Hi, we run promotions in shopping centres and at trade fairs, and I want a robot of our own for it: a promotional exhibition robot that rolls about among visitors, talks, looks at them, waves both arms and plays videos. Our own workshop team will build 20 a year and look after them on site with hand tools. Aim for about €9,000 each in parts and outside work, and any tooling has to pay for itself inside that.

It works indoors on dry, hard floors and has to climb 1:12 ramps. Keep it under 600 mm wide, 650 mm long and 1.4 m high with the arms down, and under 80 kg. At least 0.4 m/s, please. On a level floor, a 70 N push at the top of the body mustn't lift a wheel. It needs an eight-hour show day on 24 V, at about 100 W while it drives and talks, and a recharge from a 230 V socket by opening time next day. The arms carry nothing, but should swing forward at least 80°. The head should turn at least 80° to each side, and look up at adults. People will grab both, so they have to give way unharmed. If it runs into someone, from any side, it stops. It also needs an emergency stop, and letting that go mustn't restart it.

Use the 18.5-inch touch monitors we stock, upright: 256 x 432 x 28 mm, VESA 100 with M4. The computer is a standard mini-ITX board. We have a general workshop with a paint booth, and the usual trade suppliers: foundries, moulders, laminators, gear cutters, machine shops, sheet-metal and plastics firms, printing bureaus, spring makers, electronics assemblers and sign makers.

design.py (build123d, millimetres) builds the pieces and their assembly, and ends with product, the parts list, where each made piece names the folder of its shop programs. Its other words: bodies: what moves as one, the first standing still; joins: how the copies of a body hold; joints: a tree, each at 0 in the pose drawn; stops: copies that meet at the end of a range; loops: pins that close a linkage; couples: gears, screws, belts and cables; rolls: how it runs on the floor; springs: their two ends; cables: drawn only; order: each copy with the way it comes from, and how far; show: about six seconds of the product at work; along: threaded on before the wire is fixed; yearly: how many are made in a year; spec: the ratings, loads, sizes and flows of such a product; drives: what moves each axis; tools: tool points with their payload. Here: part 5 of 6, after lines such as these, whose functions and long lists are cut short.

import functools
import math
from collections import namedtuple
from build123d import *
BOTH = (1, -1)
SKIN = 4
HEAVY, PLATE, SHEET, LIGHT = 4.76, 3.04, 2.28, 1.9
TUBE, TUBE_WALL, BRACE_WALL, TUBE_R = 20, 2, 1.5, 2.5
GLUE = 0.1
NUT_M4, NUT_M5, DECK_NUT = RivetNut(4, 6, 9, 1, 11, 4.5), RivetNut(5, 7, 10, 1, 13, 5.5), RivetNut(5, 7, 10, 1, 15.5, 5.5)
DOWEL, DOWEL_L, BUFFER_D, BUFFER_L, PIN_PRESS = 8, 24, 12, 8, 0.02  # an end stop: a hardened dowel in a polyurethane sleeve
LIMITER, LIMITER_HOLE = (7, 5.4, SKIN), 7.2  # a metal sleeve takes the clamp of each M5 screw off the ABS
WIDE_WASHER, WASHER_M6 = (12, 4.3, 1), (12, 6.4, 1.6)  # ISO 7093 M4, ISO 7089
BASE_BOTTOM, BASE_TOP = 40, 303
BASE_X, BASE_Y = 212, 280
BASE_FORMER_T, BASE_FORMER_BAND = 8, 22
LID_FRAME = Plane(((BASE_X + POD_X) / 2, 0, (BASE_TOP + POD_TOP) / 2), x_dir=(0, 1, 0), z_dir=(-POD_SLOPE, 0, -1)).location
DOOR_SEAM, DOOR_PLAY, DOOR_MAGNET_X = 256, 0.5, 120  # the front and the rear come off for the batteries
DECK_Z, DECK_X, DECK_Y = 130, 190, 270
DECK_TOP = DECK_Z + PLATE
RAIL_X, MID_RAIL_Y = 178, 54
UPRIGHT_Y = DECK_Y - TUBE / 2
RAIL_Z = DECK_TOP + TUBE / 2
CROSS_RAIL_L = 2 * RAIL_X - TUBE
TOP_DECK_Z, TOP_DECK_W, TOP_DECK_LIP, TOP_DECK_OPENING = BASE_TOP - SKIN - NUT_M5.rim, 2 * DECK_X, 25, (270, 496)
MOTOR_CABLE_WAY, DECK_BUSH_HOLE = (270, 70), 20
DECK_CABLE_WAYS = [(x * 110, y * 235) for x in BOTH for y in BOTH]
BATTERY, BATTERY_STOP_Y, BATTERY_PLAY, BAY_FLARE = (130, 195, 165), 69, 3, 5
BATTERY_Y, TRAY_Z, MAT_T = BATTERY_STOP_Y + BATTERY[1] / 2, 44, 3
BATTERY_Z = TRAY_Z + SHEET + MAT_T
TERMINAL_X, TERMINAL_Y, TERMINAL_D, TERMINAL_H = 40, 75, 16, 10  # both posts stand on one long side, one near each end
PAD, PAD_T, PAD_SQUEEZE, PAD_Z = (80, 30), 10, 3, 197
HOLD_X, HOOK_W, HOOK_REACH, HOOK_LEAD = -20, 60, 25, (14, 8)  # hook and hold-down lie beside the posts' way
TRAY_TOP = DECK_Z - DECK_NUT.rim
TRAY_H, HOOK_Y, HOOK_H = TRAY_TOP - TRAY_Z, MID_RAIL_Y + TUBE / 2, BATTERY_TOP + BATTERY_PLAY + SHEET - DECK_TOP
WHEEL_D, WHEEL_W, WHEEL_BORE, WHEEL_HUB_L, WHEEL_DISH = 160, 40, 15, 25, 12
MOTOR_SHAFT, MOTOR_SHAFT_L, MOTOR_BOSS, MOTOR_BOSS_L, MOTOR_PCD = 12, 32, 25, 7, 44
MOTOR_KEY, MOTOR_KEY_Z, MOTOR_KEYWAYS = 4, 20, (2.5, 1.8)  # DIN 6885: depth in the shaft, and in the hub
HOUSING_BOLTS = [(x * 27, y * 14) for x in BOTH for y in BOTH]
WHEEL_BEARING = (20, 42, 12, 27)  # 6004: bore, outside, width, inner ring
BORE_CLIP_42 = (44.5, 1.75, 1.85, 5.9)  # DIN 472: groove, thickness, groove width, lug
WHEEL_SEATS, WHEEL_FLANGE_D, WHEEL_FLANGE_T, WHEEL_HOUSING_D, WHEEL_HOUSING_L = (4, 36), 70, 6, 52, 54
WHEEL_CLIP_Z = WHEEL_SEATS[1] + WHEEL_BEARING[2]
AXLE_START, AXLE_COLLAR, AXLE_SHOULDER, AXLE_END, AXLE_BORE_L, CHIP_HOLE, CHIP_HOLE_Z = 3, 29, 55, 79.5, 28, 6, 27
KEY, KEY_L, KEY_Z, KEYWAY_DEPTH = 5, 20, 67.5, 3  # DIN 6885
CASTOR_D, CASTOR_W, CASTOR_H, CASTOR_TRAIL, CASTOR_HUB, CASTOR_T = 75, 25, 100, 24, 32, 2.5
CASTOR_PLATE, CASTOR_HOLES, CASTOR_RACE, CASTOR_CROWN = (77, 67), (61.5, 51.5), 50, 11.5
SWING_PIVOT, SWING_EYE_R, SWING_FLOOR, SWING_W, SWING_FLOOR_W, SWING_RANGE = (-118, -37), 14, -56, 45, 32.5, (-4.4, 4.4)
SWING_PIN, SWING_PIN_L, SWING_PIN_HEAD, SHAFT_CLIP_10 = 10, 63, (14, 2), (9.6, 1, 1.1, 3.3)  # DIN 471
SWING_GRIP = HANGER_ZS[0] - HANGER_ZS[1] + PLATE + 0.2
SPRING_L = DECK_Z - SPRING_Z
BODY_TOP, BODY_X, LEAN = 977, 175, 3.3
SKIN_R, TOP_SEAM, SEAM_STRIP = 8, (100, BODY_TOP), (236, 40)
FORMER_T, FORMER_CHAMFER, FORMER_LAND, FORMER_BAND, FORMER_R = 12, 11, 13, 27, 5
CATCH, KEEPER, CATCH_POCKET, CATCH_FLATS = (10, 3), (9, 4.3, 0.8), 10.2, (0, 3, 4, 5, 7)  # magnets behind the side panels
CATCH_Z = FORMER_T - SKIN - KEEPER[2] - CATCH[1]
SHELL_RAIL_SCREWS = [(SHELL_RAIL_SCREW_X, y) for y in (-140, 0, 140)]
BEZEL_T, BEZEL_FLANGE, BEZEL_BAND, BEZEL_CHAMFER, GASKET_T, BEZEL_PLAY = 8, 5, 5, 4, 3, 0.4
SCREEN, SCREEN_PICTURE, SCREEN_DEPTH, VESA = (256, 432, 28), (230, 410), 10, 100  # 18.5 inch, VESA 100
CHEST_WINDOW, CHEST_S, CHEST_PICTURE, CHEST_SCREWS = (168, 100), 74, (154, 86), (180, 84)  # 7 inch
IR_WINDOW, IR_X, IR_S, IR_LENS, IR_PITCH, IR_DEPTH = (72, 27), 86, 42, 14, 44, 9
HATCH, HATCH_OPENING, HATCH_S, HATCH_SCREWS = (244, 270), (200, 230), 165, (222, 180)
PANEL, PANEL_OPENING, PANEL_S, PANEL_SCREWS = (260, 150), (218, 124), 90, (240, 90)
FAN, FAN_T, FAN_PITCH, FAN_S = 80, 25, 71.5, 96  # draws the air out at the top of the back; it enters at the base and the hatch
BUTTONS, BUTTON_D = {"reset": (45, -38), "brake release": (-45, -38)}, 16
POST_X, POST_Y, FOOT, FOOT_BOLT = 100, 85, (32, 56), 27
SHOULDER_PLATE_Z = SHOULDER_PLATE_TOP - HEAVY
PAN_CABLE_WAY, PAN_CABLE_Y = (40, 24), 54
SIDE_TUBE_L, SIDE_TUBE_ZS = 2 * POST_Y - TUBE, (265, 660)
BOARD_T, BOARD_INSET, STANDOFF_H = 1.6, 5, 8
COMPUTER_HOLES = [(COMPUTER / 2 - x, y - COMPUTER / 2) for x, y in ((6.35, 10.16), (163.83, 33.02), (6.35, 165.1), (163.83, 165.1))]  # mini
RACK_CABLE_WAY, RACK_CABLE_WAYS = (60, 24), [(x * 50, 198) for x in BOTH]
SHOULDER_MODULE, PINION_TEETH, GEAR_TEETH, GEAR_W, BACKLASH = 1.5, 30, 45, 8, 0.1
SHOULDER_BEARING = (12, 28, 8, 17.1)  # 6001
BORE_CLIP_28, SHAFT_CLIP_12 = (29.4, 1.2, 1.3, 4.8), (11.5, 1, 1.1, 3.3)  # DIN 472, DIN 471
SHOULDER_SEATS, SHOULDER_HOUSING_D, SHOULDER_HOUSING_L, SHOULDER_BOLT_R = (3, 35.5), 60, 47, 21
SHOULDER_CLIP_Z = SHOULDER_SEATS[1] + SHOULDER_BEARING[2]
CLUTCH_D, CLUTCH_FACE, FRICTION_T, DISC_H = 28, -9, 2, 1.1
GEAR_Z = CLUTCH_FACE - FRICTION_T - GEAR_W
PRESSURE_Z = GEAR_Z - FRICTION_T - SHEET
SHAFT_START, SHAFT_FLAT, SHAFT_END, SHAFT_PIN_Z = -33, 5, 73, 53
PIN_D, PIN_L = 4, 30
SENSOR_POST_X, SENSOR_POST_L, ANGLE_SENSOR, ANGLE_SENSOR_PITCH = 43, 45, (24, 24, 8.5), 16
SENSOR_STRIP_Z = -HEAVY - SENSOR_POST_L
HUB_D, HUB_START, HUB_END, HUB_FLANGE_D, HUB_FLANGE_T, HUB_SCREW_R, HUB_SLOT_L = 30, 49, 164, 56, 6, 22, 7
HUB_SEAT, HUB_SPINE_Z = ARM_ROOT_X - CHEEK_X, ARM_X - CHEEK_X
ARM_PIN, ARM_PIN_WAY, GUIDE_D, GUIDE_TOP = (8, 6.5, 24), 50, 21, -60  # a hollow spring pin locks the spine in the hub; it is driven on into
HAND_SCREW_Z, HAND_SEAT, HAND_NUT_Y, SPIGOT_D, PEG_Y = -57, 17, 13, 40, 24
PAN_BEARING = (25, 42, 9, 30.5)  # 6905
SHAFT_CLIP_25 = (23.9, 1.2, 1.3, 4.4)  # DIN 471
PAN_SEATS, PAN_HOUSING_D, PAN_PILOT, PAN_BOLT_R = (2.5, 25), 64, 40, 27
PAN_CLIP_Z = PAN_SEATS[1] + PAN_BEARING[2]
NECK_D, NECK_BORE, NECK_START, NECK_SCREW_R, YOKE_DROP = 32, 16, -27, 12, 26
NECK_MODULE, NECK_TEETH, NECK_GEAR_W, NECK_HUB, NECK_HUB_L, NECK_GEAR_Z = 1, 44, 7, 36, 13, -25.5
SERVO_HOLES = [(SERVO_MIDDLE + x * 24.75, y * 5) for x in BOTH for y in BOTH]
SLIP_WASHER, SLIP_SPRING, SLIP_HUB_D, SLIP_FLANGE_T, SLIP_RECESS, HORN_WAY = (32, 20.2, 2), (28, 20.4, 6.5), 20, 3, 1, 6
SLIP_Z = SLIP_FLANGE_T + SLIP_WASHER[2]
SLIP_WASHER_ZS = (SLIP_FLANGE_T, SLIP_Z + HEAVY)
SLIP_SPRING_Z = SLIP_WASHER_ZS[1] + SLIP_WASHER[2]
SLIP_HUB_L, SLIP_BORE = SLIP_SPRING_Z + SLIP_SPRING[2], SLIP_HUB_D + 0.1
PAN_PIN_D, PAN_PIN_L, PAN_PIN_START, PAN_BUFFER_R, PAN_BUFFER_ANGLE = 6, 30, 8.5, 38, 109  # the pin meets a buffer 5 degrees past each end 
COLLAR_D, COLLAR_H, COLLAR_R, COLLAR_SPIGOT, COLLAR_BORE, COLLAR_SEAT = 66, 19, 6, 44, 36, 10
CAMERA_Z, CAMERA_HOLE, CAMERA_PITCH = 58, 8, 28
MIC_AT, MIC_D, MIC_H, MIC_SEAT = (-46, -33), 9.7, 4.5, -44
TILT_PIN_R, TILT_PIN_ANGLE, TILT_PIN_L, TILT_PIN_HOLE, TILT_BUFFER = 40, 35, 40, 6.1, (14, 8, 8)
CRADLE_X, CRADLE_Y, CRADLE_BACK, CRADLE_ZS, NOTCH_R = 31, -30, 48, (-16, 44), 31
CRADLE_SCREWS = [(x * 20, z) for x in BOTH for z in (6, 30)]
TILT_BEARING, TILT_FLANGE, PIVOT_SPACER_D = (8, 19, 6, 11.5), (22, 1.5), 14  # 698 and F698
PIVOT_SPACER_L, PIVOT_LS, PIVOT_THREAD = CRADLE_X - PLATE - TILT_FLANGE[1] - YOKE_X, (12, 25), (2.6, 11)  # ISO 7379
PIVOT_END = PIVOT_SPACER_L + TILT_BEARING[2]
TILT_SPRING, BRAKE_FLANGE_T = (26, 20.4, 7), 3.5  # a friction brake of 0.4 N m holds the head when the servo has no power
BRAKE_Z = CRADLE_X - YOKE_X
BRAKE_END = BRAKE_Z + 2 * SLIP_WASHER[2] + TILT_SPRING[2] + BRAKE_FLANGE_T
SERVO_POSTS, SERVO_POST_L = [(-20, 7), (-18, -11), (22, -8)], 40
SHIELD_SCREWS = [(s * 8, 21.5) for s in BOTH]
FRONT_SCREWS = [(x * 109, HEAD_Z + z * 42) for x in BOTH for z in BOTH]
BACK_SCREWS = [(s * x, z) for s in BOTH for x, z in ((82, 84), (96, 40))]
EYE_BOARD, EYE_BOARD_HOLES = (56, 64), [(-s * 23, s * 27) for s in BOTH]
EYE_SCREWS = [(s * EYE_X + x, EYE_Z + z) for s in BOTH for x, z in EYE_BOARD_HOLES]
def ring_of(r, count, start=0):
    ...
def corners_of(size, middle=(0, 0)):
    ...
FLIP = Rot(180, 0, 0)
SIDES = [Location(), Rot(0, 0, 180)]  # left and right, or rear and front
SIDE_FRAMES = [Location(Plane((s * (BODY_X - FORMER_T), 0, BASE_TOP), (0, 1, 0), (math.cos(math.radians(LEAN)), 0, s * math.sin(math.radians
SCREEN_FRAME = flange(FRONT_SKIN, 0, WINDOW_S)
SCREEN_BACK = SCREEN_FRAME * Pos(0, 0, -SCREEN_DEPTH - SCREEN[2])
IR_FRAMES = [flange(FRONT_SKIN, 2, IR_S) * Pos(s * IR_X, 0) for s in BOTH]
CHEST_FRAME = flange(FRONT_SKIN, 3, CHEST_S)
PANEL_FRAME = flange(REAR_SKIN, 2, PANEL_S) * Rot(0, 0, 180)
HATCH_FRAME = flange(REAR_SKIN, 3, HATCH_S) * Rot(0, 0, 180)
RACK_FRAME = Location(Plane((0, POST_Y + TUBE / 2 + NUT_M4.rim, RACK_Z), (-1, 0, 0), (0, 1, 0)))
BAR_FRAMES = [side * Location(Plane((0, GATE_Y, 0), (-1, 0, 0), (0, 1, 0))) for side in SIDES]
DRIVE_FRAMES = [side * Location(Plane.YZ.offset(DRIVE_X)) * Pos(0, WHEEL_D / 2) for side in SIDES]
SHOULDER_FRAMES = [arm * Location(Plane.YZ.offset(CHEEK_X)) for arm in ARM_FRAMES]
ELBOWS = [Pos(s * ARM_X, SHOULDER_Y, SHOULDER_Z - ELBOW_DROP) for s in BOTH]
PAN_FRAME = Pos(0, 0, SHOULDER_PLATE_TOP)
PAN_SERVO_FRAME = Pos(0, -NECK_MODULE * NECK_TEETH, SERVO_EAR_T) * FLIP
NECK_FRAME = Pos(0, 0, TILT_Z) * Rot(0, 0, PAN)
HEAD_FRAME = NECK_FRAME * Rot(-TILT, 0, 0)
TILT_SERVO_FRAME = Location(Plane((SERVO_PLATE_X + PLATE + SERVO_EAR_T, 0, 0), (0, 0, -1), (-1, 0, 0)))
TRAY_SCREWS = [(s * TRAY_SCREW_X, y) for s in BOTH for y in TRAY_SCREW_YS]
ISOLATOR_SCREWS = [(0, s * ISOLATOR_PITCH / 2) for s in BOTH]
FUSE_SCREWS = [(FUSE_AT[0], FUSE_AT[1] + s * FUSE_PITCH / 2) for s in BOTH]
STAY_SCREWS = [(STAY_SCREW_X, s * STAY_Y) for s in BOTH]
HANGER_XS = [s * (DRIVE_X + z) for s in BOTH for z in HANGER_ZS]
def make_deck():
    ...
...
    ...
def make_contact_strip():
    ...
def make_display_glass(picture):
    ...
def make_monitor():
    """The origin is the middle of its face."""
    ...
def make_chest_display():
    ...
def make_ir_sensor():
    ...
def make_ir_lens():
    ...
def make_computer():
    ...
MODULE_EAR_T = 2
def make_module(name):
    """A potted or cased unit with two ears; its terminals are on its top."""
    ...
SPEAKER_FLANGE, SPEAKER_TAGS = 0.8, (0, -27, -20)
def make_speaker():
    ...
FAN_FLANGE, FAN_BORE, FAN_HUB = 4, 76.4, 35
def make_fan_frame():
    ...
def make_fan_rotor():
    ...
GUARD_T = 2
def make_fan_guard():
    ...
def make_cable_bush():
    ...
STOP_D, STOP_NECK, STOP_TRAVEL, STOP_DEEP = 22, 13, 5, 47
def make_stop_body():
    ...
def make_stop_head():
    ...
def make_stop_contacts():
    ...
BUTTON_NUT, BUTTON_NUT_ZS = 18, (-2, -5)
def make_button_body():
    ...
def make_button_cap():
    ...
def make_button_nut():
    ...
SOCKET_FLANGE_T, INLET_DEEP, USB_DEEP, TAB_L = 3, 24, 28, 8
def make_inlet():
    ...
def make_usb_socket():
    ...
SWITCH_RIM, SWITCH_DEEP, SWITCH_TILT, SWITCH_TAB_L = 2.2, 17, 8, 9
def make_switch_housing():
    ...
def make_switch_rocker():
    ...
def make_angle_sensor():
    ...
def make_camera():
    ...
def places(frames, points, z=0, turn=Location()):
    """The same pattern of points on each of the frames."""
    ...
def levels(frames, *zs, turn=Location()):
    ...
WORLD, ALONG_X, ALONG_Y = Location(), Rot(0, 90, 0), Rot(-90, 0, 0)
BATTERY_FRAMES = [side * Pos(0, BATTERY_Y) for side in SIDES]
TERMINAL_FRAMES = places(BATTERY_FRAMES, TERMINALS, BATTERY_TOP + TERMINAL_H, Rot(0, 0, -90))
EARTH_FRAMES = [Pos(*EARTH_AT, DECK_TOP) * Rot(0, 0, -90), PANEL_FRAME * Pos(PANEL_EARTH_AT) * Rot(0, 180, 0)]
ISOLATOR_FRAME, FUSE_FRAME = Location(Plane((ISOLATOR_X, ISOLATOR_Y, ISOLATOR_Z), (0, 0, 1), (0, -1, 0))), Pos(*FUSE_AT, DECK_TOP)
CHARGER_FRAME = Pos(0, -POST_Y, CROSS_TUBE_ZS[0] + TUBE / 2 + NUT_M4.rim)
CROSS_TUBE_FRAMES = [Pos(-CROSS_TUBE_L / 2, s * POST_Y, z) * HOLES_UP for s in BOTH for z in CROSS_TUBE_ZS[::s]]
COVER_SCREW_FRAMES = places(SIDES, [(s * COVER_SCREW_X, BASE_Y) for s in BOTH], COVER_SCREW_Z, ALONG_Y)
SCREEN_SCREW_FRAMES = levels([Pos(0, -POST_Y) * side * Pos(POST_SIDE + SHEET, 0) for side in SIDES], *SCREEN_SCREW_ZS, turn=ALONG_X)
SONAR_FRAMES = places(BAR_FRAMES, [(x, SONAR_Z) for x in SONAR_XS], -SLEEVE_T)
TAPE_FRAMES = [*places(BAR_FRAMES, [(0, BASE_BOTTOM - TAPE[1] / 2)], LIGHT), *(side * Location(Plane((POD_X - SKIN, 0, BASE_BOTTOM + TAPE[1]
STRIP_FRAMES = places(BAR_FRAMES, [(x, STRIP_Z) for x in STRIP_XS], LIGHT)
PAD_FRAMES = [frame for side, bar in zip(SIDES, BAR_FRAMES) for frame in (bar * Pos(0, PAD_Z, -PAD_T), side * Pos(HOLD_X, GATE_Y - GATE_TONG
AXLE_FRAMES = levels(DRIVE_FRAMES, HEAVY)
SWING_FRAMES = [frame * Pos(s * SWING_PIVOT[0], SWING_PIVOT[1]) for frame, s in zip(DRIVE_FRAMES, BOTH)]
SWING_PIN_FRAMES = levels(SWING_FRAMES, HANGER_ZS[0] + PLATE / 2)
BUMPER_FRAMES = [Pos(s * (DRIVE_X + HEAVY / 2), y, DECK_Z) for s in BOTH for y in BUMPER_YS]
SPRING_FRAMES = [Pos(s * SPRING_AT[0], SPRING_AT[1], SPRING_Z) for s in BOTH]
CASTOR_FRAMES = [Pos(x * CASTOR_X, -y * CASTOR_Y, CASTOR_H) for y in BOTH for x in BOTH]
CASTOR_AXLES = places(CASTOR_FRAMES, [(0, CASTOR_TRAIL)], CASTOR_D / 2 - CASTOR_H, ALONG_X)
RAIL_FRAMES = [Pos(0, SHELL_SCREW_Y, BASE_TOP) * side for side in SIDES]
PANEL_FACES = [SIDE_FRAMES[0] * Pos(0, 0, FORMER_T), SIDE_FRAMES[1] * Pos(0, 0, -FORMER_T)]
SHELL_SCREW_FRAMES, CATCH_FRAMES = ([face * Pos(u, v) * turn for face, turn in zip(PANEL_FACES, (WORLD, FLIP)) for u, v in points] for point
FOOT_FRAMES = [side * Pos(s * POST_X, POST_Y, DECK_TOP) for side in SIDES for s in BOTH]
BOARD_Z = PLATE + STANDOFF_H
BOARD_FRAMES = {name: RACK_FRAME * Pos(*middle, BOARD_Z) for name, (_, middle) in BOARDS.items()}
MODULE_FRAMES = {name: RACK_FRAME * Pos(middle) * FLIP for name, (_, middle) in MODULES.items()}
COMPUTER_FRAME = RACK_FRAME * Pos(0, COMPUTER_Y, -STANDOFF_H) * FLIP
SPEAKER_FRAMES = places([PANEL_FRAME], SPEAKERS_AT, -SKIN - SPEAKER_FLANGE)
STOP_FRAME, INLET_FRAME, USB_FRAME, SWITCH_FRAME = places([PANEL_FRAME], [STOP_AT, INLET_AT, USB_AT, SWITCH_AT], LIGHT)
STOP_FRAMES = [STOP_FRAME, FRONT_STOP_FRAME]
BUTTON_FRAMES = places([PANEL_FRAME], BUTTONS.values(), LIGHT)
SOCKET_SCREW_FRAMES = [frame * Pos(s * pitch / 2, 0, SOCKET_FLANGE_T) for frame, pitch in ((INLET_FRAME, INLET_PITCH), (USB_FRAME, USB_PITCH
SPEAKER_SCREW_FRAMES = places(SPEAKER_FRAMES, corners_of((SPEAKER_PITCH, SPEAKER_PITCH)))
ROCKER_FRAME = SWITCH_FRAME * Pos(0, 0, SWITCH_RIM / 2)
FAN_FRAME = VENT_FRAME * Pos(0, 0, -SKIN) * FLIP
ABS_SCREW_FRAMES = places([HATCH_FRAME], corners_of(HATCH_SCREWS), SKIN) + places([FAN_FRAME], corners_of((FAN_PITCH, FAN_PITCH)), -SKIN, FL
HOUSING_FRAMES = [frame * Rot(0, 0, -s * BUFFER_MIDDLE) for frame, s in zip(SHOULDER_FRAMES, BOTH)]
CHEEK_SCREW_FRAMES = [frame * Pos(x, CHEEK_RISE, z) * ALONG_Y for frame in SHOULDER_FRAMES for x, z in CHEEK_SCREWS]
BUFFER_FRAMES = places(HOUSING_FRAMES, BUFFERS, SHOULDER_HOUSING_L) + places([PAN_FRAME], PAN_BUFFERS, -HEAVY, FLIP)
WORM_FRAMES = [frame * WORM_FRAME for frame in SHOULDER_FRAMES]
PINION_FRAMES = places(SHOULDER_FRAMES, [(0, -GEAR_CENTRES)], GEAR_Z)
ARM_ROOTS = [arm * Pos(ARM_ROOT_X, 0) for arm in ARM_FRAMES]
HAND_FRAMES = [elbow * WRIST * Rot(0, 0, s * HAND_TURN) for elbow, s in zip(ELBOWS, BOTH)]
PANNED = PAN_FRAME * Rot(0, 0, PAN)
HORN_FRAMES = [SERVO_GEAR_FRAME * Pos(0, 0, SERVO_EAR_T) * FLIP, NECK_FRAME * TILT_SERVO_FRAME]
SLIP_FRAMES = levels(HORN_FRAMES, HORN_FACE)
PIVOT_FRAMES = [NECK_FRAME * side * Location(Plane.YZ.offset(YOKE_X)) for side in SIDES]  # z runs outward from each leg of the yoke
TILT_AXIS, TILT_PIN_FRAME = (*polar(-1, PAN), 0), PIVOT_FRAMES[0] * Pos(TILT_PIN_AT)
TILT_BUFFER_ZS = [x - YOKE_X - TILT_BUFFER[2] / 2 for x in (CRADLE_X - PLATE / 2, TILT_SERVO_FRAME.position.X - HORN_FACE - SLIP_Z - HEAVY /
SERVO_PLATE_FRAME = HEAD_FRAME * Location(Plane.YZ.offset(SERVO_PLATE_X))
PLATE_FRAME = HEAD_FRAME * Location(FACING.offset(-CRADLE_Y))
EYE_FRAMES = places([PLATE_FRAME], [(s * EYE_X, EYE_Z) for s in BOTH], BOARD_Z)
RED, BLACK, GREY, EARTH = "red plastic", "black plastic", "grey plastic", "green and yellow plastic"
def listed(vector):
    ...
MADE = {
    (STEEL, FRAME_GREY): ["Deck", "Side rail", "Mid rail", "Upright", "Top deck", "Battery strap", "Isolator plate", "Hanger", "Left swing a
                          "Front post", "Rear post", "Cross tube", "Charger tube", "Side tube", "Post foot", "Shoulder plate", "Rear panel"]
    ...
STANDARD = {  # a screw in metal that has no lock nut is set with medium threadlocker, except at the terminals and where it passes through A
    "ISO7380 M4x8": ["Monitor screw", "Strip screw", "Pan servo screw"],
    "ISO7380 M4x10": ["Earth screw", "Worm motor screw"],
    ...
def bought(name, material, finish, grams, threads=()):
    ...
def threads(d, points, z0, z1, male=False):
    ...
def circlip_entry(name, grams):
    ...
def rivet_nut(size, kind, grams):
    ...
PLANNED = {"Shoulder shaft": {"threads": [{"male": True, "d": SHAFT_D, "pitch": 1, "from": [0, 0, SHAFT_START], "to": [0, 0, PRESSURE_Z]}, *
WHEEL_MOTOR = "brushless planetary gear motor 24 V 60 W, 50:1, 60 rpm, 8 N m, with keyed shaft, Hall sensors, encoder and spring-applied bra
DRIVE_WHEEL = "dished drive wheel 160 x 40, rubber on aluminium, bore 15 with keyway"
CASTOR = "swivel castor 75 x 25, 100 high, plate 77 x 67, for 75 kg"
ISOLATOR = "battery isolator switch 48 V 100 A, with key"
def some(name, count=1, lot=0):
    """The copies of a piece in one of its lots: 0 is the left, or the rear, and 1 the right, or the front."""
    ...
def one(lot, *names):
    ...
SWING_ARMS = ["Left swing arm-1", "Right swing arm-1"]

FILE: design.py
def bodies():
    moving = {}
    for k, side in enumerate(("left", "right")):
        moving[f"{side} swing arm"] = [SWING_ARMS[k], *one(2 * k, "Spring seat"), *one(k, "Wheel motor", "Wheel housing", "Wheel circlip"),
                                       *(copy for name, count in (("Swing bush", 2), ("Wheel bearing outer", 2), ("Wheel motor screw", 4), ("Wheel housing screw", 4)) for copy in some(name, count, k))]
        moving[f"{side} wheel"] = one(k, "Wheel motor shaft", "Motor key", "Wheel axle", "Wheel key", "Wheel centre", "Wheel tyre", "Wheel washer", "Wheel screw") + some("Wheel bearing inner", 2, k)
        moving[f"{side} pinion"] = one(k, "Worm motor shaft", "Shoulder pinion", "Pinion screw")
        # The shoulder gear turns with its arm up to 5 N m, and beyond that slips between the friction washers
        moving[f"{side} arm"] = one(k, "Shoulder shaft", "Shoulder spacer", "Shoulder shaft circlip", "Drive pin", "Shoulder gear", "Pressure washer", "Clutch nut", "Angle magnet", "Arm hub", "Arm screw", "Arm washer",
                                    "Arm pin", "Arm spine", "Upper arm", "Shoulder plug", "Forearm", "Hand", "Hand screw", "Hand nut")
        moving[f"{side} arm"] += [copy for name, count in (("Shoulder bearing inner", 2), ("Friction washer", 2), ("Disc spring", 2), ("Hub screw", 4)) for copy in some(name, count, k)]
    for n, castor in enumerate(CASTORS):
        for part in ("fork", "wheel"):
            moving[f"{castor} {part}"] = one(n, f"Castor {part}")
    slip = lambda k: one(k, "Servo horn", "Slip hub", "Slip spring", "Slip cap") + some("Slip washer", 2, k) + some("Slip screw", 4, k)
    head = (("Servo post", 3), ("Servo post screw", 3), ("Tilt servo screw", 4), ("Cradle screw", 4), ("Eye standoff", 4), ("Eye board", 2), ("Eye screw", 4), ("Camera screw", 2), ("Head front screw", 4), ("Head back screw", 4))
    return {
        "chassis": ["Deck-1"], **moving,
        # The servo gear and the tilt lever turn with their horns up to 1.6 N m, and beyond that slip
        "pan pinion": ["Servo gear-1", *slip(0)], "tilt lever": ["Tilt lever-1", *slip(1)],
        "neck": [*one(0, "Neck tube", "Pan spacer", "Pan shaft circlip", "Neck gear", "Pan stop pin", "Yoke", "Neck shield", "Pivot screw", "Brake screw", "Brake sleeve", "Tilt spring", "Tilt bearing inner",
                      "Floating bearing inner", "Tilt pin", "Tilt pin nut"), *some("Yoke screw", 4),
                 *(c for name in ("Cable bush", "Pan bearing inner", "Neck gear screw", "Pivot spacer", "Pivot washer", "Pivot nut", "Tilt washer", "Tilt buffer", "Shield screw") for c in some(name, 2))],
        "head": [*one(0, "Tilt cradle", "Tilt bearing outer", "Floating bearing outer", "Servo plate", "Head plate", "Camera", "Microphone", "Head front", "Head back", "Face", "Left eye", "Right eye"),
                 "Servo case-2", *(c for name, count in head for c in some(name, count))],
        "stop button": ["Stop head-1"], "front stop button": ["Stop head-2"], "isolator key": ["Isolator key-1"], "rocker": ["Switch rocker-1"], **{f"{name} button": one(n, "Button cap") for n, name in enumerate(BUTTONS)},
    }


CASTORS = ["left front castor", "right front castor", "left rear castor", "right rear castor"]


def joint(name, on, moves, frame, axis, kind="hinge", **more):
    return {"name": name, "type": kind, "on": on, "moves": moves, "at": listed(frame.position), "axis": [round(v, 6) for v in axis], **more}


if __name__ == "__main__":
    button, pan, cap = (functools.cache(make) for make in (make_button_screw, make_pan_screw, make_cap_screw))
    tapping, board_standoff = make_tapping_screw(2.9, 9.5), make_standoff(3, 5.5, STANDOFF_H, 6)
    lock_m6, lock_m8, limiter = make_nut(6, 10, 5.2, 1.8), make_nut(8, 13, 6.8, 2.4), sleeve(*LIMITER)
    lock_m3, lock_m4, lock_m5, rivet_m4, rivet_m5 = make_nut(3, 5.5, 2.4, 1.6), make_nut(4, 7, 3.2, 1.8), make_nut(5, 8, 4.7, 1.5), make_rivet_nut(NUT_M4), make_rivet_nut(NUT_M5)

    def copies(piece, frames):
        return [frame * piece for frame in frames]

    assembly = Compound(children=[
        Pos(0, 0, DECK_Z) * make_deck(),  # Deck-1
        *copies(make_side_rail(), [side * Pos(RAIL_X, -DECK_Y, RAIL_Z) * ALONG_Y for side in SIDES]),  # Side rail
        *copies(make_mid_rail(), [Pos(-CROSS_RAIL_L / 2, s * MID_RAIL_Y, RAIL_Z) * ALONG_X for s in BOTH]),  # Mid rail
        *copies(make_upright(), places(SIDES, [(s * RAIL_X, UPRIGHT_Y) for s in BOTH], DECK_TOP + TUBE, Rot(0, 0, 90))),  # Upright
        *copies(make_hanger(), [Location(Plane.YZ.offset(x)) * Pos(0, WHEEL_D / 2) * Pos(SWING_PIVOT) for x in HANGER_XS]),  # Hanger
        ISOLATOR_FRAME * Pos(0, 0, -PLATE) * make_isolator_plate(),  # Isolator plate-1
        Pos(0, 0, TOP_DECK_Z) * make_top_deck(),  # Top deck-1
        *copies(make_deck_bush(), places([WORLD], DECK_CABLE_WAYS, DECK_TOP)),  # Deck bush
        Pos(0, 0, DECK_TOP) * make_edging(MOTOR_CABLE_WAY, PLATE),  # Deck edging-1
        *copies(make_rivet_nut(DECK_NUT), places(BATTERY_FRAMES, TRAY_SCREWS, DECK_Z, FLIP)),  # Deck rivet nut
        *copies(make_battery_tray(), levels(BATTERY_FRAMES, TRAY_TOP)),  # Battery tray
        *copies(button(5, 20), places(BATTERY_FRAMES, TRAY_SCREWS, TRAY_TOP - SHEET, FLIP)),  # Battery tray screw
        *copies(make_battery_mat(), levels(BATTERY_FRAMES, BATTERY_Z - MAT_T)),  # Battery mat
        *copies(make_battery(), levels(BATTERY_FRAMES, BATTERY_Z)),  # Battery
        *copies(make_battery_strap(), places(SIDES, [(HOLD_X, HOOK_Y)], DECK_TOP)),  # Battery strap
        *copies(make_battery_gate(), SIDES),  # Battery gate
        *copies(make_battery_pad(), PAD_FRAMES),  # Battery pad
        *copies(rivet_m4, places(BAR_FRAMES, GATE_SCREWS, -NUT_M4.rim)),  # Gate rivet nut
        *copies(button(4, 12), places(BAR_FRAMES, GATE_SCREWS, LIGHT)),  # Gate screw
        *copies(make_lug(6), TERMINAL_FRAMES),  # Terminal lug
        *copies(button(6, 10), levels(TERMINAL_FRAMES, LUG_T)),  # Terminal screw
        *copies(make_terminal_boot(), TERMINAL_FRAMES),  # Terminal boot
        CHARGER_FRAME * make_charger(),  # Charger-1
        *copies(rivet_m4, places([CHARGER_FRAME], CHARGER_SCREWS, -NUT_M4.rim)),  # Charger rivet nut
        *copies(button(4, 12), places([CHARGER_FRAME], CHARGER_SCREWS, CHARGER_EAR_T)),  # Charger screw
        ISOLATOR_FRAME * make_isolator(),  # Isolator-1
        ISOLATOR_FRAME * make_isolator_key(),  # Isolator key-1
        *copies(button(4, 16), places([ISOLATOR_FRAME], ISOLATOR_SCREWS, EAR_T)),  # Isolator screw
        *copies(lock_m4, places([ISOLATOR_FRAME], ISOLATOR_SCREWS, -PLATE, FLIP)),  # Isolator nut
        FUSE_FRAME * make_fuse_holder(),  # Fuse holder-1
        *copies(button(4, 16), places([WORLD], FUSE_SCREWS, DECK_TOP + EAR_T)),  # Fuse holder screw
        *copies(lock_m4, places([WORLD], FUSE_SCREWS, DECK_Z, FLIP)),  # Fuse holder nut
        *copies(make_lug(4), EARTH_FRAMES),  # Earth lug
        *copies(button(4, 10), [frame * Pos(0, 0, -t) * FLIP for frame, t in zip(EARTH_FRAMES, (PLATE, LIGHT))]),  # Earth screw
        *copies(lock_m4, levels(EARTH_FRAMES, LUG_T)),  # Earth nut
        *copies(make_sensor_bar(), BAR_FRAMES),  # Sensor bar
        *copies(rivet_m4, places(BAR_FRAMES, BAR_SCREWS, -NUT_M4.rim)),  # Bar rivet nut
        *copies(button(4, 12), places(BAR_FRAMES, BAR_SCREWS, LIGHT)),  # Bar screw
        *copies(make_sensor_sleeve(), SONAR_FRAMES),  # Sensor sleeve
        *copies(make_sonar(), SONAR_FRAMES),  # Sonar
        *copies(make_led_tape(), TAPE_FRAMES),  # Underglow tape
        *copies(make_contact_strip(), STRIP_FRAMES),  # Contact strip
        *copies(make_bumper(), BUMPER_FRAMES),  # Swing bumper
        DRIVE_FRAMES[0] * make_left_swing_arm(),  # Left swing arm-1
        DRIVE_FRAMES[1] * make_right_swing_arm(),  # Right swing arm-1
        *copies(make_swing_bush(), [frame * face for frame in SWING_FRAMES for face in (Pos(0, 0, HEAVY), Pos(0, 0, -SWING_W) * FLIP)]),  # Swing bush
        *copies(make_swing_pin(), SWING_PIN_FRAMES),  # Swing pin
        *copies(make_shaft_circlip(SHAFT_CLIP_10), levels(SWING_PIN_FRAMES, -SWING_GRIP - SHAFT_CLIP_10[1])),  # Swing circlip
        *copies(make_spring_seat(), levels(SPRING_FRAMES, 0, SPRING_L - HEAVY)),  # Spring seat
        *copies(make_wheel_spring(), SPRING_FRAMES),  # Wheel spring
        *copies(make_wheel_motor(), DRIVE_FRAMES),  # Wheel motor
        *copies(make_wheel_motor_shaft(), DRIVE_FRAMES),  # Wheel motor shaft
        *copies(make_key(MOTOR_KEY), [frame * Location(MOTOR_KEY_SEAT) for frame in DRIVE_FRAMES]),  # Motor key
        *copies(make_countersunk_screw(5, 12), places(AXLE_FRAMES, ring_of(MOTOR_PCD / 2, 4, 45))),  # Wheel motor screw
        *copies(make_wheel_housing(), AXLE_FRAMES),  # Wheel housing
        *copies(cap(4, 10), places(AXLE_FRAMES, HOUSING_BOLTS, WHEEL_FLANGE_T)),  # Wheel housing screw
        *copies(make_inner_ring(WHEEL_BEARING), levels(AXLE_FRAMES, *WHEEL_SEATS)),  # Wheel bearing inner
        *copies(make_outer_ring(WHEEL_BEARING), levels(AXLE_FRAMES, *WHEEL_SEATS)),  # Wheel bearing outer
        *copies(make_bore_circlip(BORE_CLIP_42), levels(AXLE_FRAMES, WHEEL_CLIP_Z)),  # Wheel circlip
        *copies(make_wheel_axle(), AXLE_FRAMES),  # Wheel axle
        *copies(make_key(KEY), places(AXLE_FRAMES, [(0, WHEEL_BORE / 2 - KEYWAY_DEPTH)], KEY_Z, Location(Plane.ZX))),  # Wheel key
        *copies(make_wheel_centre(), levels(AXLE_FRAMES, AXLE_SHOULDER)),  # Wheel centre
        *copies(make_wheel_tyre(), levels(AXLE_FRAMES, AXLE_SHOULDER - WHEEL_DISH)),  # Wheel tyre
        *copies(sleeve(24, 6.4, 1.6), levels(AXLE_FRAMES, AXLE_SHOULDER + WHEEL_HUB_L)),  # Wheel washer
        *copies(button(6, 16), levels(AXLE_FRAMES, AXLE_SHOULDER + WHEEL_HUB_L + 1.6)),  # Wheel screw
        *copies(make_castor_plate(), CASTOR_FRAMES),  # Castor plate
        *copies(make_castor_fork(), CASTOR_FRAMES),  # Castor fork
        *copies(make_castor_wheel(), CASTOR_AXLES),  # Castor wheel
        *copies(sleeve(16, 8.4, DECK_Z - CASTOR_H), places(CASTOR_FRAMES, corners_of(CASTOR_HOLES))),  # Castor spacer
        *copies(button(8, 45), places(CASTOR_FRAMES, corners_of(CASTOR_HOLES), -CASTOR_T, FLIP)),  # Castor bolt
        *copies(lock_m8, places(CASTOR_FRAMES, corners_of(CASTOR_HOLES), DECK_TOP - CASTOR_H)),  # Castor nut
        make_base_cover(),  # Base cover-1
        make_rear_door(),  # Rear door-1
        SIDES[1] * make_front_door(),  # Front door-1
        *copies(limiter, levels(COVER_SCREW_FRAMES, -SKIN)),  # Door limiter
        *copies(make_pin(*CATCH), places(BAR_FRAMES, [(s * DOOR_MAGNET_X, PAD_Z) for s in BOTH], LIGHT)),  # Door magnet
        *copies(make_base_former(), [side * Location(Plane.YZ.offset(BASE_X - BASE_FORMER_T)) for side in SIDES]),  # Base former
        *copies(make_pod_wall(), SIDES),  # Pod wall
        *copies(make_pod_lid(), [side * LID_FRAME for side in SIDES]),  # Pod lid
        *copies(make_pod_stay(), places(SIDES, STAY_SCREWS, DECK_TOP)),  # Pod stay

        *copies(make_tapping_screw(3.9, 9.5), places(SIDES, STAY_SCREWS, DECK_Z, FLIP)),  # Stay screw
        *copies(rivet_m5, levels(COVER_SCREW_FRAMES, -SKIN - NUT_M5.rim)),  # Cover rivet nut
        *copies(button(5, 16), COVER_SCREW_FRAMES),  # Cover screw
        *copies(make_shell_rail(), RAIL_FRAMES),  # Shell rail
        *copies(rivet_m5, places(RAIL_FRAMES, SHELL_RAIL_SCREWS, TOP_DECK_Z - BASE_TOP)),  # Rail rivet nut
        *copies(limiter, places(RAIL_FRAMES, SHELL_RAIL_SCREWS, -SKIN)),  # Rail limiter
        *copies(button(5, 20), places(RAIL_FRAMES, SHELL_RAIL_SCREWS, SHEET)),  # Rail screw
        *copies(make_post_foot(), FOOT_FRAMES),  # Post foot
        *copies(cap(8, 20), places(FOOT_FRAMES, [(0, FOOT_BOLT)], -PLATE, FLIP)),  # Foot bolt
        *copies(lock_m8, places(FOOT_FRAMES, [(0, FOOT_BOLT)], HEAVY)),  # Foot nut
        *copies(make_rear_post(), levels(FOOT_FRAMES[:2], HEAVY, turn=Rot(0, 0, 90))),  # Rear post
        *copies(make_front_post(), [foot * Pos(0, 0, HEAVY) * side for foot, side in zip(FOOT_FRAMES[2:], SIDES)]),  # Front post
        *copies(make_cross_tube(), CROSS_TUBE_FRAMES[:3]),  # Cross tube
        CROSS_TUBE_FRAMES[3] * make_charger_tube(),  # Charger tube-1
        *copies(make_side_tube(), levels([side * Pos(POST_X, -SIDE_TUBE_L / 2) for side in SIDES], *SIDE_TUBE_ZS, turn=ALONG_Y)),  # Side tube
        Pos(0, 0, SHOULDER_PLATE_Z) * make_shoulder_plate(),  # Shoulder plate-1
        PAN_FRAME * Pos(0, PAN_CABLE_Y) * make_edging(PAN_CABLE_WAY, HEAVY),  # Pan edging-1
        SCREEN_BACK * make_screen_bracket(),  # Screen bracket-1
        *copies(rivet_m5, levels(SCREEN_SCREW_FRAMES, -SHEET - NUT_M5.rim)),  # Screen rivet nut
        *copies(button(5, 16), SCREEN_SCREW_FRAMES),  # Screen bracket screw
        SCREEN_FRAME * Pos(0, 0, -SCREEN_DEPTH) * make_monitor(),  # Monitor-1
        SCREEN_FRAME * Pos(0, 0, -SCREEN_DEPTH) * make_display_glass(SCREEN_PICTURE),  # Monitor glass-1
        *copies(button(4, 8), places([SCREEN_BACK], corners_of((VESA, VESA)), -SHEET, FLIP)),  # Monitor screw
        RACK_FRAME * make_electronics_tray(),  # Electronics tray-1
        *copies(rivet_m4, places([RACK_FRAME], RACK_SCREWS, -NUT_M4.rim)),  # Tray rivet nut
        *copies(button(4, 16), places([RACK_FRAME], RACK_SCREWS, PLATE)),  # Tray screw
        *copies(make_edging(RACK_CABLE_WAY, PLATE), places([RACK_FRAME], RACK_CABLE_WAYS, PLATE)),  # Tray edging
        *copies(board_standoff, places([RACK_FRAME], BOARD_POSTS, PLATE)),  # Board standoff
        BOARD_FRAMES["Power board"] * make_power_board(),  # Power board-1
        BOARD_FRAMES["Drive board"] * make_drive_board(),  # Drive board-1
        BOARD_FRAMES["Joint board"] * make_joint_board(),  # Joint board-1
        BOARD_FRAMES["Sensor board"] * make_sensor_board(),  # Sensor board-1
        BOARD_FRAMES["Light board"] * make_light_board(),  # Light board-1
        *copies(pan(3, 6), places([RACK_FRAME], BOARD_POSTS, BOARD_Z + BOARD_T)),  # Board screw
        *copies(board_standoff, places([RACK_FRAME], COMPUTER_POSTS, 0, FLIP)),  # Computer standoff
        COMPUTER_FRAME * make_computer(),  # Computer-1
        *copies(pan(3, 6), places([COMPUTER_FRAME], COMPUTER_HOLES, BOARD_T)),  # Computer screw
        MODULE_FRAMES["Computer converter"] * make_module("Computer converter"),  # Computer converter-1
        MODULE_FRAMES["Servo converter"] * make_module("Servo converter"),  # Servo converter-1
        MODULE_FRAMES["Amplifier"] * make_module("Amplifier"),  # Amplifier-1
        MODULE_FRAMES["USB hub"] * make_module("USB hub"),  # USB hub-1
        *copies(pan(3, 6), places([RACK_FRAME], MODULE_SCREWS, -MODULE_EAR_T, FLIP)),  # Module screw
        make_front_skin(),  # Front skin-1
        make_rear_skin(),  # Rear skin-1
        Pos(0, TOP_SEAM[0], BODY_TOP - 2 * SKIN) * make_seam_strip(),  # Seam strip-1
        SIDE_FRAMES[0] * make_left_former(),  # Left former-1
        SIDE_FRAMES[1] * make_right_former(),  # Right former-1
        *copies(make_side_panel(), [PANEL_FACES[0] * Pos(0, 0, -SKIN), PANEL_FACES[1]]),  # Side panel
        *copies(make_pin(*CATCH), levels(CATCH_FRAMES, CATCH_Z - FORMER_T)),  # Panel magnet
        *copies(sleeve(*KEEPER), levels(CATCH_FRAMES, -SKIN - KEEPER[2])),  # Keeper
        *copies(rivet_m5, levels(SHELL_SCREW_FRAMES, -SKIN - NUT_M5.rim)),  # Shell rivet nut
        *copies(limiter, levels(SHELL_SCREW_FRAMES, -SKIN)),  # Shell limiter
        *copies(button(5, 16), SHELL_SCREW_FRAMES),  # Shell screw
        SCREEN_FRAME * make_screen_bezel(),  # Screen bezel-1
        SCREEN_FRAME * Pos(0, 0, -BEZEL_T - GASKET_T) * make_screen_gasket(),  # Screen gasket-1
        CHEST_FRAME * make_chest_bezel(),  # Chest bezel-1
        CHEST_FRAME * Pos(0, 0, -CHEST_DEPTH) * make_chest_display(),  # Chest display-1
        CHEST_FRAME * Pos(0, 0, -CHEST_DEPTH) * make_display_glass(CHEST_PICTURE),  # Chest glass-1
        *copies(tapping, places([CHEST_FRAME], corners_of(CHEST_SCREWS), -CHEST_BOSS - BOARD_T, FLIP)),  # Chest display screw
        *copies(make_sensor_bezel(), IR_FRAMES),  # Sensor bezel
        *copies(make_ir_sensor(), levels(IR_FRAMES, -IR_BOSS)),  # Infrared sensor
        *copies(make_ir_lens(), levels(IR_FRAMES, -IR_BOSS)),  # Infrared lens
        *copies(tapping, places(IR_FRAMES, [(s * IR_PITCH / 2, 0) for s in BOTH], -IR_BOSS - BOARD_T, FLIP)),  # Infrared screw
        *copies(make_shell_tab(), places([PANEL_FRAME], corners_of(PANEL_SCREWS), -SKIN - HEAVY) + places([HATCH_FRAME], corners_of(HATCH_SCREWS), -SKIN - HEAVY)),  # Shell tab
        PANEL_FRAME * make_rear_panel(),  # Rear panel-1
        *copies(button(4, 12), places([PANEL_FRAME], corners_of(PANEL_SCREWS), LIGHT)),  # Panel screw
        *copies(make_stop_body(), STOP_FRAMES),  # Stop body
        *copies(make_stop_head(), STOP_FRAMES),  # Stop head
        *copies(sleeve(29, STOP_D, 6), [frame * Pos(0, 0, -t - 6) for frame, t in zip(STOP_FRAMES, (LIGHT, SKIN))]),  # Stop nut
        *copies(make_stop_contacts(), STOP_FRAMES),  # Stop contacts
        *copies(make_button_body(), BUTTON_FRAMES),  # Button body
        *copies(make_button_cap(), BUTTON_FRAMES),  # Button cap
        *copies(make_button_nut(), levels(BUTTON_FRAMES, -LIGHT - BUTTON_NUT_ZS[0])),  # Button nut
        INLET_FRAME * make_inlet(),  # Mains inlet-1
        USB_FRAME * make_usb_socket(),  # USB socket-1
        *copies(make_countersunk_screw(3, 10), SOCKET_SCREW_FRAMES[:2]),  # Inlet screw
        *copies(pan(3, 10), SOCKET_SCREW_FRAMES[2:]),  # USB screw
        *copies(lock_m3, levels(SOCKET_SCREW_FRAMES, -SOCKET_FLANGE_T - LIGHT, turn=FLIP)),  # Socket nut
        SWITCH_FRAME * make_switch_housing(),  # Switch housing-1
        ROCKER_FRAME * Rot(0, SWITCH_TILT, 0) * make_switch_rocker(),  # Switch rocker-1
        *copies(make_speaker(), SPEAKER_FRAMES),  # Speaker
        *copies(make_speaker_baffle(), levels(SPEAKER_FRAMES, SPEAKER_FLANGE)),  # Speaker baffle
        *copies(pan(3, 12), levels(SPEAKER_SCREW_FRAMES, SPEAKER_FLANGE + SKIN + LIGHT)),  # Speaker screw
        *copies(lock_m3, levels(SPEAKER_SCREW_FRAMES, 0, turn=FLIP)),  # Speaker nut
        HATCH_FRAME * make_hatch(),  # Hatch-1
        *copies(sleeve(*WIDE_WASHER), ABS_SCREW_FRAMES),  # Wide washer
        *copies(button(4, 16), levels(ABS_SCREW_FRAMES[:4], WIDE_WASHER[2])),  # Hatch screw
        FAN_FRAME * make_fan_frame(),  # Fan frame-1
        FAN_FRAME * make_fan_rotor(),  # Fan rotor-1
        *copies(button(4, 16), levels(ABS_SCREW_FRAMES[4:], WIDE_WASHER[2])),  # Fan screw
        *copies(lock_m4, places([FAN_FRAME], corners_of((FAN_PITCH, FAN_PITCH)), FAN_FLANGE)),  # Fan nut
        FAN_FRAME * Pos(0, 0, FAN_T) * make_fan_guard(),  # Fan guard-1
        *copies(button(4, 12), places([FAN_FRAME], corners_of((FAN_PITCH, FAN_PITCH)), FAN_T + GUARD_T)),  # Guard screw
        *copies(lock_m4, places([FAN_FRAME], corners_of((FAN_PITCH, FAN_PITCH)), FAN_T - FAN_FLANGE, FLIP)),  # Guard nut
        *copies(make_shoulder_cheek(), SHOULDER_FRAMES),  # Shoulder cheek
        *copies(button(5, 16), levels(CHEEK_SCREW_FRAMES, HEAVY)),  # Cheek screw
        *copies(lock_m5, levels(CHEEK_SCREW_FRAMES, -HEAVY, turn=FLIP)),  # Cheek nut
        *copies(make_worm_motor(), WORM_FRAMES),  # Worm motor
        *copies(make_worm_motor_shaft(), WORM_FRAMES),  # Worm motor shaft
        *copies(button(4, 10), places(SHOULDER_FRAMES, WORM_SCREWS, -HEAVY, FLIP)),  # Worm motor screw
        *copies(make_shoulder_pinion(), PINION_FRAMES),  # Shoulder pinion
        *copies(make_set_screw(5, 6), places(PINION_FRAMES, [(WORM_FLAT + 6, 0)], PINION_SCREW_Z, ALONG_X)),  # Pinion screw
        *copies(make_shoulder_housing(), HOUSING_FRAMES),  # Shoulder housing
        *copies(button(4, 12), places(SHOULDER_FRAMES, SHOULDER_BOLTS, -HEAVY, FLIP)),  # Shoulder housing screw
        *copies(make_inner_ring(SHOULDER_BEARING), levels(SHOULDER_FRAMES, *SHOULDER_SEATS)),  # Shoulder bearing inner
        *copies(make_outer_ring(SHOULDER_BEARING), levels(SHOULDER_FRAMES, *SHOULDER_SEATS)),  # Shoulder bearing outer
        *copies(make_shoulder_spacer(), levels(SHOULDER_FRAMES, SHOULDER_SEATS[0] + SHOULDER_BEARING[2])),  # Shoulder spacer
        *copies(make_bore_circlip(BORE_CLIP_28), levels(SHOULDER_FRAMES, SHOULDER_CLIP_Z)),  # Shoulder bore circlip
        *copies(make_shaft_circlip(SHAFT_CLIP_12), levels(SHOULDER_FRAMES, SHOULDER_CLIP_Z)),  # Shoulder shaft circlip
        *copies(make_pin(DOWEL, DOWEL_L), levels(BUFFER_FRAMES, BUFFER_L - DOWEL_L)),  # Buffer dowel
        *copies(sleeve(BUFFER_D, DOWEL + GLUE, BUFFER_L), BUFFER_FRAMES),  # Buffer
        *copies(make_shoulder_shaft(), SHOULDER_FRAMES),  # Shoulder shaft
        *copies(make_pin(PIN_D, PIN_L), places(SHOULDER_FRAMES, [(-PIN_L / 2, 0)], SHAFT_PIN_Z, ALONG_X)),  # Drive pin
        *copies(sleeve(CLUTCH_D, SHAFT_D + 0.2, FRICTION_T), levels(SHOULDER_FRAMES, GEAR_Z + GEAR_W, GEAR_Z - FRICTION_T)),  # Friction washer
        *copies(make_shoulder_gear(), levels(SHOULDER_FRAMES, GEAR_Z, turn=Rot(0, 0, -90))),  # Shoulder gear
        *copies(make_pressure_washer(), levels(SHOULDER_FRAMES, PRESSURE_Z)),  # Pressure washer
        *copies(make_disc_spring(), [frame * Pos(0, 0, PRESSURE_Z - DISC_H) * turn for frame in SHOULDER_FRAMES for turn in (WORLD, FLIP)]),  # Disc spring
        *copies(make_nut(SHAFT_D, 18, 6), levels(SHOULDER_FRAMES, PRESSURE_Z - 2 * DISC_H, turn=FLIP)),  # Clutch nut
        *copies(make_angle_magnet(), levels(SHOULDER_FRAMES, SHAFT_START)),  # Angle magnet
        *copies(make_standoff(4, 7, SENSOR_POST_L, 8), places(SHOULDER_FRAMES, [(s * SENSOR_POST_X, 0) for s in BOTH], -HEAVY, FLIP)),  # Sensor post
        *copies(make_sensor_strip(), levels(SHOULDER_FRAMES, SENSOR_STRIP_Z - LIGHT)),  # Sensor strip
        *copies(button(4, 8), places(SHOULDER_FRAMES, [(s * SENSOR_POST_X, 0) for s in BOTH], SENSOR_STRIP_Z - LIGHT, FLIP)),  # Strip screw
        *copies(make_angle_sensor(), levels(SHOULDER_FRAMES, SENSOR_STRIP_Z)),  # Angle sensor
        *copies(pan(3, 6), places(SHOULDER_FRAMES, [(s * ANGLE_SENSOR_PITCH / 2, 0) for s in BOTH], SENSOR_STRIP_Z - LIGHT, FLIP)),  # Angle sensor screw
        *copies(make_arm_hub(), SHOULDER_FRAMES),  # Arm hub
        *copies(sleeve(*ARM_PIN), levels(SHOULDER_FRAMES, HUB_END - ARM_PIN[2])),  # Arm pin
        *copies(sleeve(*WASHER_M6), levels(SHOULDER_FRAMES, HUB_END)),  # Arm washer
        *copies(cap(6, 100), levels(SHOULDER_FRAMES, HUB_END + WASHER_M6[2])),  # Arm screw
        *copies(make_upper_arm(), ARM_ROOTS),  # Upper arm
        *copies(make_tapping_screw(3.9, 16), places(SHOULDER_FRAMES, HUB_SCREWS, HUB_SEAT - HUB_FLANGE_T, FLIP)),  # Hub screw
        *copies(make_shoulder_plug(), ARM_ROOTS),  # Shoulder plug
        *copies(make_arm_spine(), ELBOWS),  # Arm spine
        *copies(make_forearm(), ELBOWS),  # Forearm
        *copies(make_hand(), HAND_FRAMES),  # Hand
        *copies(cap(4, 35), places(HAND_FRAMES, [(0, -HAND_SEAT)], HAND_SCREW_Z, Rot(90, 0, 0))),  # Hand screw
        *copies(make_nut(4, 7, 3.2), places(HAND_FRAMES, [(0, HAND_NUT_Y)], HAND_SCREW_Z, ALONG_Y)),  # Hand nut
        PAN_FRAME * make_pan_housing(),  # Pan housing-1
        *copies(button(4, 12), places([PAN_FRAME], ring_of(PAN_BOLT_R, 4, 45), -HEAVY, FLIP)),  # Pan housing screw
        *copies(make_inner_ring(PAN_BEARING), levels([PAN_FRAME], *PAN_SEATS)),  # Pan bearing inner
        *copies(make_outer_ring(PAN_BEARING), levels([PAN_FRAME], *PAN_SEATS)),  # Pan bearing outer
        PAN_FRAME * Pos(0, 0, PAN_SEATS[0] + PAN_BEARING[2]) * make_pan_spacer(),  # Pan spacer-1
        PAN_FRAME * Pos(0, 0, PAN_CLIP_Z) * make_bore_circlip(BORE_CLIP_42),  # Pan bore circlip-1
        PAN_FRAME * Pos(0, 0, PAN_SEATS[0] - SHAFT_CLIP_25[1]) * make_shaft_circlip(SHAFT_CLIP_25),  # Pan shaft circlip-1
        PANNED * make_neck_tube(),  # Neck tube-1
        PANNED * Pos(0, 0, NECK_GEAR_Z) * make_neck_gear(),  # Neck gear-1
        *copies(make_set_screw(4, 5), [PANNED * Rot(0, 0, a) * Pos(NECK_TIP / 2 + 5, 0, PAN_PIN_Z) * ALONG_X for a in NECK_GEAR_SCREW_ANGLES]),  # Neck gear screw
        PANNED * Pos(0, PAN_PIN_START, PAN_PIN_Z) * ALONG_Y * make_pin(PAN_PIN_D, PAN_PIN_L),  # Pan stop pin-1
        *copies(make_servo_case(), [PAN_FRAME * PAN_SERVO_FRAME, HEAD_FRAME * TILT_SERVO_FRAME]),  # Servo case
        *copies(make_servo_horn(), HORN_FRAMES),  # Servo horn
        *copies(button(4, 8), places([PAN_FRAME * PAN_SERVO_FRAME], SERVO_HOLES, 0, FLIP)),  # Pan servo screw
        *copies(make_slip_hub(), SLIP_FRAMES),  # Slip hub
        *copies(sleeve(*SLIP_WASHER), levels(SLIP_FRAMES, *SLIP_WASHER_ZS)),  # Slip washer
        SLIP_FRAMES[0] * Pos(0, 0, SLIP_Z) * make_servo_gear(),  # Servo gear-1
        SLIP_FRAMES[1] * Pos(0, 0, SLIP_Z) * Rot(0, 0, 180 + TILT_PIN_ANGLE) * make_tilt_lever(),  # Tilt lever-1
        *copies(sleeve(*SLIP_SPRING), levels(SLIP_FRAMES, SLIP_SPRING_Z)),  # Slip spring
        *copies(make_slip_cap(), levels(SLIP_FRAMES, SLIP_HUB_L)),  # Slip cap
        *copies(make_countersunk_screw(3, 25), places(SLIP_FRAMES, HORN_SCREWS, SLIP_HUB_L + SHEET)),  # Slip screw
        Pos(0, 0, BODY_TOP) * make_neck_collar(),  # Neck collar-1
        *copies(cap(3, 20), places([WORLD], ring_of(PAN_BOLT_R, 4), BODY_TOP + COLLAR_SEAT)),  # Collar screw
        Pos(0, 0, BODY_TOP + COLLAR_H) * make_bellows(),  # Bellows-1
        NECK_FRAME * make_yoke(),  # Yoke-1
        *copies(pan(3, 10), places([NECK_FRAME], NECK_SCREWS, PLATE - YOKE_DROP)),  # Yoke screw
        NECK_FRAME * make_neck_shield(),  # Neck shield-1
        *copies(tapping, places([NECK_FRAME], SHIELD_SCREWS, PLATE - YOKE_DROP)),  # Shield screw
        *copies(make_cable_bush(), [NECK_FRAME * Pos(0, 0, PLATE - YOKE_DROP), PANNED * Pos(0, 0, NECK_START) * FLIP]),  # Cable bush
        *copies(make_pivot_spacer(), PIVOT_FRAMES),  # Pivot spacer
        PIVOT_FRAMES[0] * Pos(0, 0, PIVOT_SPACER_L) * make_inner_ring(TILT_BEARING),  # Floating bearing inner-1
        PIVOT_FRAMES[0] * Pos(0, 0, PIVOT_SPACER_L) * make_outer_ring(TILT_BEARING),  # Floating bearing outer-1
        PIVOT_FRAMES[0] * Pos(0, 0, PIVOT_END - PIVOT_LS[0]) * make_shoulder_screw(PIVOT_LS[0]),  # Pivot screw-1
        PIVOT_FRAMES[1] * Pos(0, 0, PIVOT_SPACER_L) * make_inner_ring(TILT_BEARING),  # Tilt bearing inner-1
        PIVOT_FRAMES[1] * Pos(0, 0, PIVOT_SPACER_L) * make_outer_ring(TILT_BEARING, TILT_FLANGE),  # Tilt bearing outer-1
        *copies(sleeve(*SLIP_WASHER), levels(PIVOT_FRAMES[1:], BRAKE_Z, BRAKE_Z + SLIP_WASHER[2] + TILT_SPRING[2])),  # Tilt washer
        PIVOT_FRAMES[1] * Pos(0, 0, BRAKE_Z + SLIP_WASHER[2]) * sleeve(*TILT_SPRING),  # Tilt spring-1
        PIVOT_FRAMES[1] * Pos(0, 0, BRAKE_END) * FLIP * make_brake_sleeve(),  # Brake sleeve-1
        PIVOT_FRAMES[1] * Pos(0, 0, BRAKE_END - PIVOT_LS[1]) * make_shoulder_screw(PIVOT_LS[1]),  # Brake screw-1
        *copies(sleeve(*WASHER_M6), levels(PIVOT_FRAMES, -PLATE, turn=FLIP)),  # Pivot washer
        *copies(lock_m6, levels(PIVOT_FRAMES, -PLATE - WASHER_M6[2], turn=FLIP)),  # Pivot nut
        TILT_PIN_FRAME * make_shoulder_screw(TILT_PIN_L),  # Tilt pin-1
        TILT_PIN_FRAME * Pos(0, 0, -PLATE) * FLIP * lock_m6,  # Tilt pin nut-1
        *copies(sleeve(TILT_BUFFER[0], TILT_BUFFER[1] + GLUE, TILT_BUFFER[2]), levels([TILT_PIN_FRAME], *TILT_BUFFER_ZS)),  # Tilt buffer
        HEAD_FRAME * make_tilt_cradle(),  # Tilt cradle-1
        *copies(make_standoff(3, 5.5, SERVO_POST_L, 6), places([SERVO_PLATE_FRAME], SERVO_POSTS, -SERVO_POST_L)),  # Servo post
        SERVO_PLATE_FRAME * make_servo_plate(),  # Servo plate-1
        *copies(pan(3, 6), places([SERVO_PLATE_FRAME], SERVO_POSTS, PLATE)),  # Servo post screw
        *copies(pan(3, 6), places([HEAD_FRAME * TILT_SERVO_FRAME], SERVO_HOLES, 0, FLIP)),  # Tilt servo screw
        PLATE_FRAME * make_head_plate(),  # Head plate-1
        *copies(pan(3, 6), places([PLATE_FRAME], CRADLE_SCREWS, PLATE)),  # Cradle screw
        *copies(board_standoff, places([PLATE_FRAME], EYE_SCREWS, PLATE)),  # Eye standoff
        *copies(make_eye_board(), EYE_FRAMES),  # Eye board
        *copies(pan(3, 6), places(EYE_FRAMES, EYE_BOARD_HOLES, BOARD_T)),  # Eye screw
        PLATE_FRAME * Pos(0, CAMERA_Z, PLATE) * make_camera(),  # Camera-1
        *copies(pan(3, 8), places([PLATE_FRAME], [(s * CAMERA_PITCH / 2, CAMERA_Z) for s in BOTH], 0, FLIP)),  # Camera screw
        HEAD_FRAME * make_head_front(),  # Head front-1
        *copies(tapping, places([PLATE_FRAME], FRONT_SCREWS, 0, FLIP)),  # Head front screw
        HEAD_FRAME * Pos(*MIC_AT, MIC_SEAT) * make_pin(MIC_D, MIC_H),  # Microphone-1
        HEAD_FRAME * make_face(),  # Face-1
        HEAD_FRAME * make_left_eye(),  # Left eye-1
        HEAD_FRAME * make_right_eye(),  # Right eye-1
        HEAD_FRAME * make_head_back(),  # Head back-1

        *copies(pan(3, 6), places([PLATE_FRAME], BACK_SCREWS, CRADLE_Y - BACK_SCREW_SEAT, FLIP)),  # Head back screw
    ])

product = {
    "name": "Exhibition robot, first series",
    "yearly": 20,
    "pieces": {
        **{name: {"folder": name.lower().replace(" ", "_"), "material": material, "finish": finish, **PLANNED.get(name, {})} for (material, finish), names in MADE.items() for name in names},
        **{name: {"bought": size} for size, names in STANDARD.items() for name in names},
        "Deck rivet nut": rivet_nut(DECK_NUT, "flat head, sheet 3-5.5", 2.2),
        **{f"{use} rivet nut": rivet_nut(NUT_M5, "flat head, sheet 0.5-3", 2) for use in ("Rail", "Cover", "Shell", "Screen")},
        **{f"{use} rivet nut": rivet_nut(NUT_M4, "flat head, sheet 0.5-3", 1.4) for use in ("Bar", "Gate", "Charger", "Tray")},
        **{f"{use} limiter": bought("compression limiter for M5, 7 x 5.4 x 4, steel", "zinc steel", "zinc steel", 0.5) for use in ("Door", "Rail", "Shell")},
        "Wide washer": bought("large washer ISO7093 M4, 12 x 1, zinc steel", "zinc steel", "zinc steel", 0.8),
        "Deck bush": bought("snap-in cable bush for a 20 mm hole in 3 mm sheet, bore 17", "pa6", BLACK, 1),
        **{f"{use} edging": bought(f"rubber edge strip for {t} mm sheet, cut to length", "rubber", "black rubber", grams) for use, t, grams in (("Deck", 3, 21), ("Tray", 3, 5), ("Pan", 5, 4))},
        "Battery": bought("sealed lead battery 12 V 36 Ah, U1 case", "lead in ABS", BLACK, 10500, threads(6, TERMINALS, BATTERY[2] + TERMINAL_H, BATTERY[2] + TERMINAL_H - 12)),
        "Terminal lug": bought("ring terminal M6, 4 mm2", "copper", "tin", 2),
        "Terminal boot": bought("insulating boot for a 16 mm battery post", "rubber", "black rubber", 4),
        "Earth lug": bought("ring terminal M4, 1.5 mm2", "copper", "tin", 0.7),
        "Charger": bought("enclosed three-stage battery charger 230 V to 24 V 4 A, with drive inhibit contact", "aluminium", "aluminium", 600),
        "Isolator": bought(ISOLATOR, "pa6", BLACK, 110),
        "Isolator key": bought(ISOLATOR, "pa6", RED, 8),
        "Fuse holder": bought("fuse holder with blade fuse 32 V 30 A", "pa6", BLACK, 45),
        "Sonar": bought("ultrasonic range module 5 V 15 mA", "aluminium on glass epoxy", "aluminium", 9),
        "Contact strip": bought("ribbon contact switch 14 x 100 x 2.5, four-wire, 24 V 1 A, closes at 3 N, self-adhesive", "pvc", BLACK, 6),
        "Underglow tape": bought("LED tape 24 V 2 W, violet, self-adhesive", "silicone", "#b060ff plastic", 10),
        "Wheel motor": bought(WHEEL_MOTOR, "steel", "blackened steel", 1533, threads(5, ring_of(MOTOR_PCD / 2, 4, 45), 0, -MOTOR_THREAD_L)),
        "Wheel motor shaft": bought(WHEEL_MOTOR, "steel", "steel", 62),
        "Motor key": bought("parallel key DIN6885 A 4 x 4 x 20, steel C45", "steel C45", "steel", 2.4),
        "Swing bush": bought("flanged plain bush 10 x 12 x 7, flange 18, plastic", "pa6, filled", "grey plastic", 0.56),
        "Swing pin": bought("headed pivot pin 10 h9 x 63, with a groove for a circlip, steel", "zinc steel", "zinc steel", 41),
        "Swing circlip": circlip_entry("shaft circlip DIN 471 10 x 1, groove 9.6 x 1.1", 0.34),
        "Wheel circlip": circlip_entry("bore circlip DIN 472 42 x 1.75, groove 44.5 x 1.85", 5.4),
        "Wheel key": bought("parallel key DIN6885 A 5 x 5 x 20, steel C45", "steel C45", "steel", 3.7),
        "Wheel centre": bought(DRIVE_WHEEL, "aluminium", "aluminium", 380),
        "Wheel tyre": bought(DRIVE_WHEEL, "rubber", "black rubber", 300),
        "Wheel washer": bought("penny washer 6.4 x 24 x 1.6", "steel", "zinc steel", 5.3),
        "Castor plate": bought(CASTOR, "zinc steel", "zinc steel", 153),
        "Castor fork": bought(CASTOR, "zinc steel", "zinc steel", 194),
        "Castor wheel": bought(CASTOR, "rubber", "grey", 87),
        "Castor spacer": bought("round spacer M8 x 30, bore 8.4, outside 16, aluminium", "aluminium", "aluminium", 11.8),
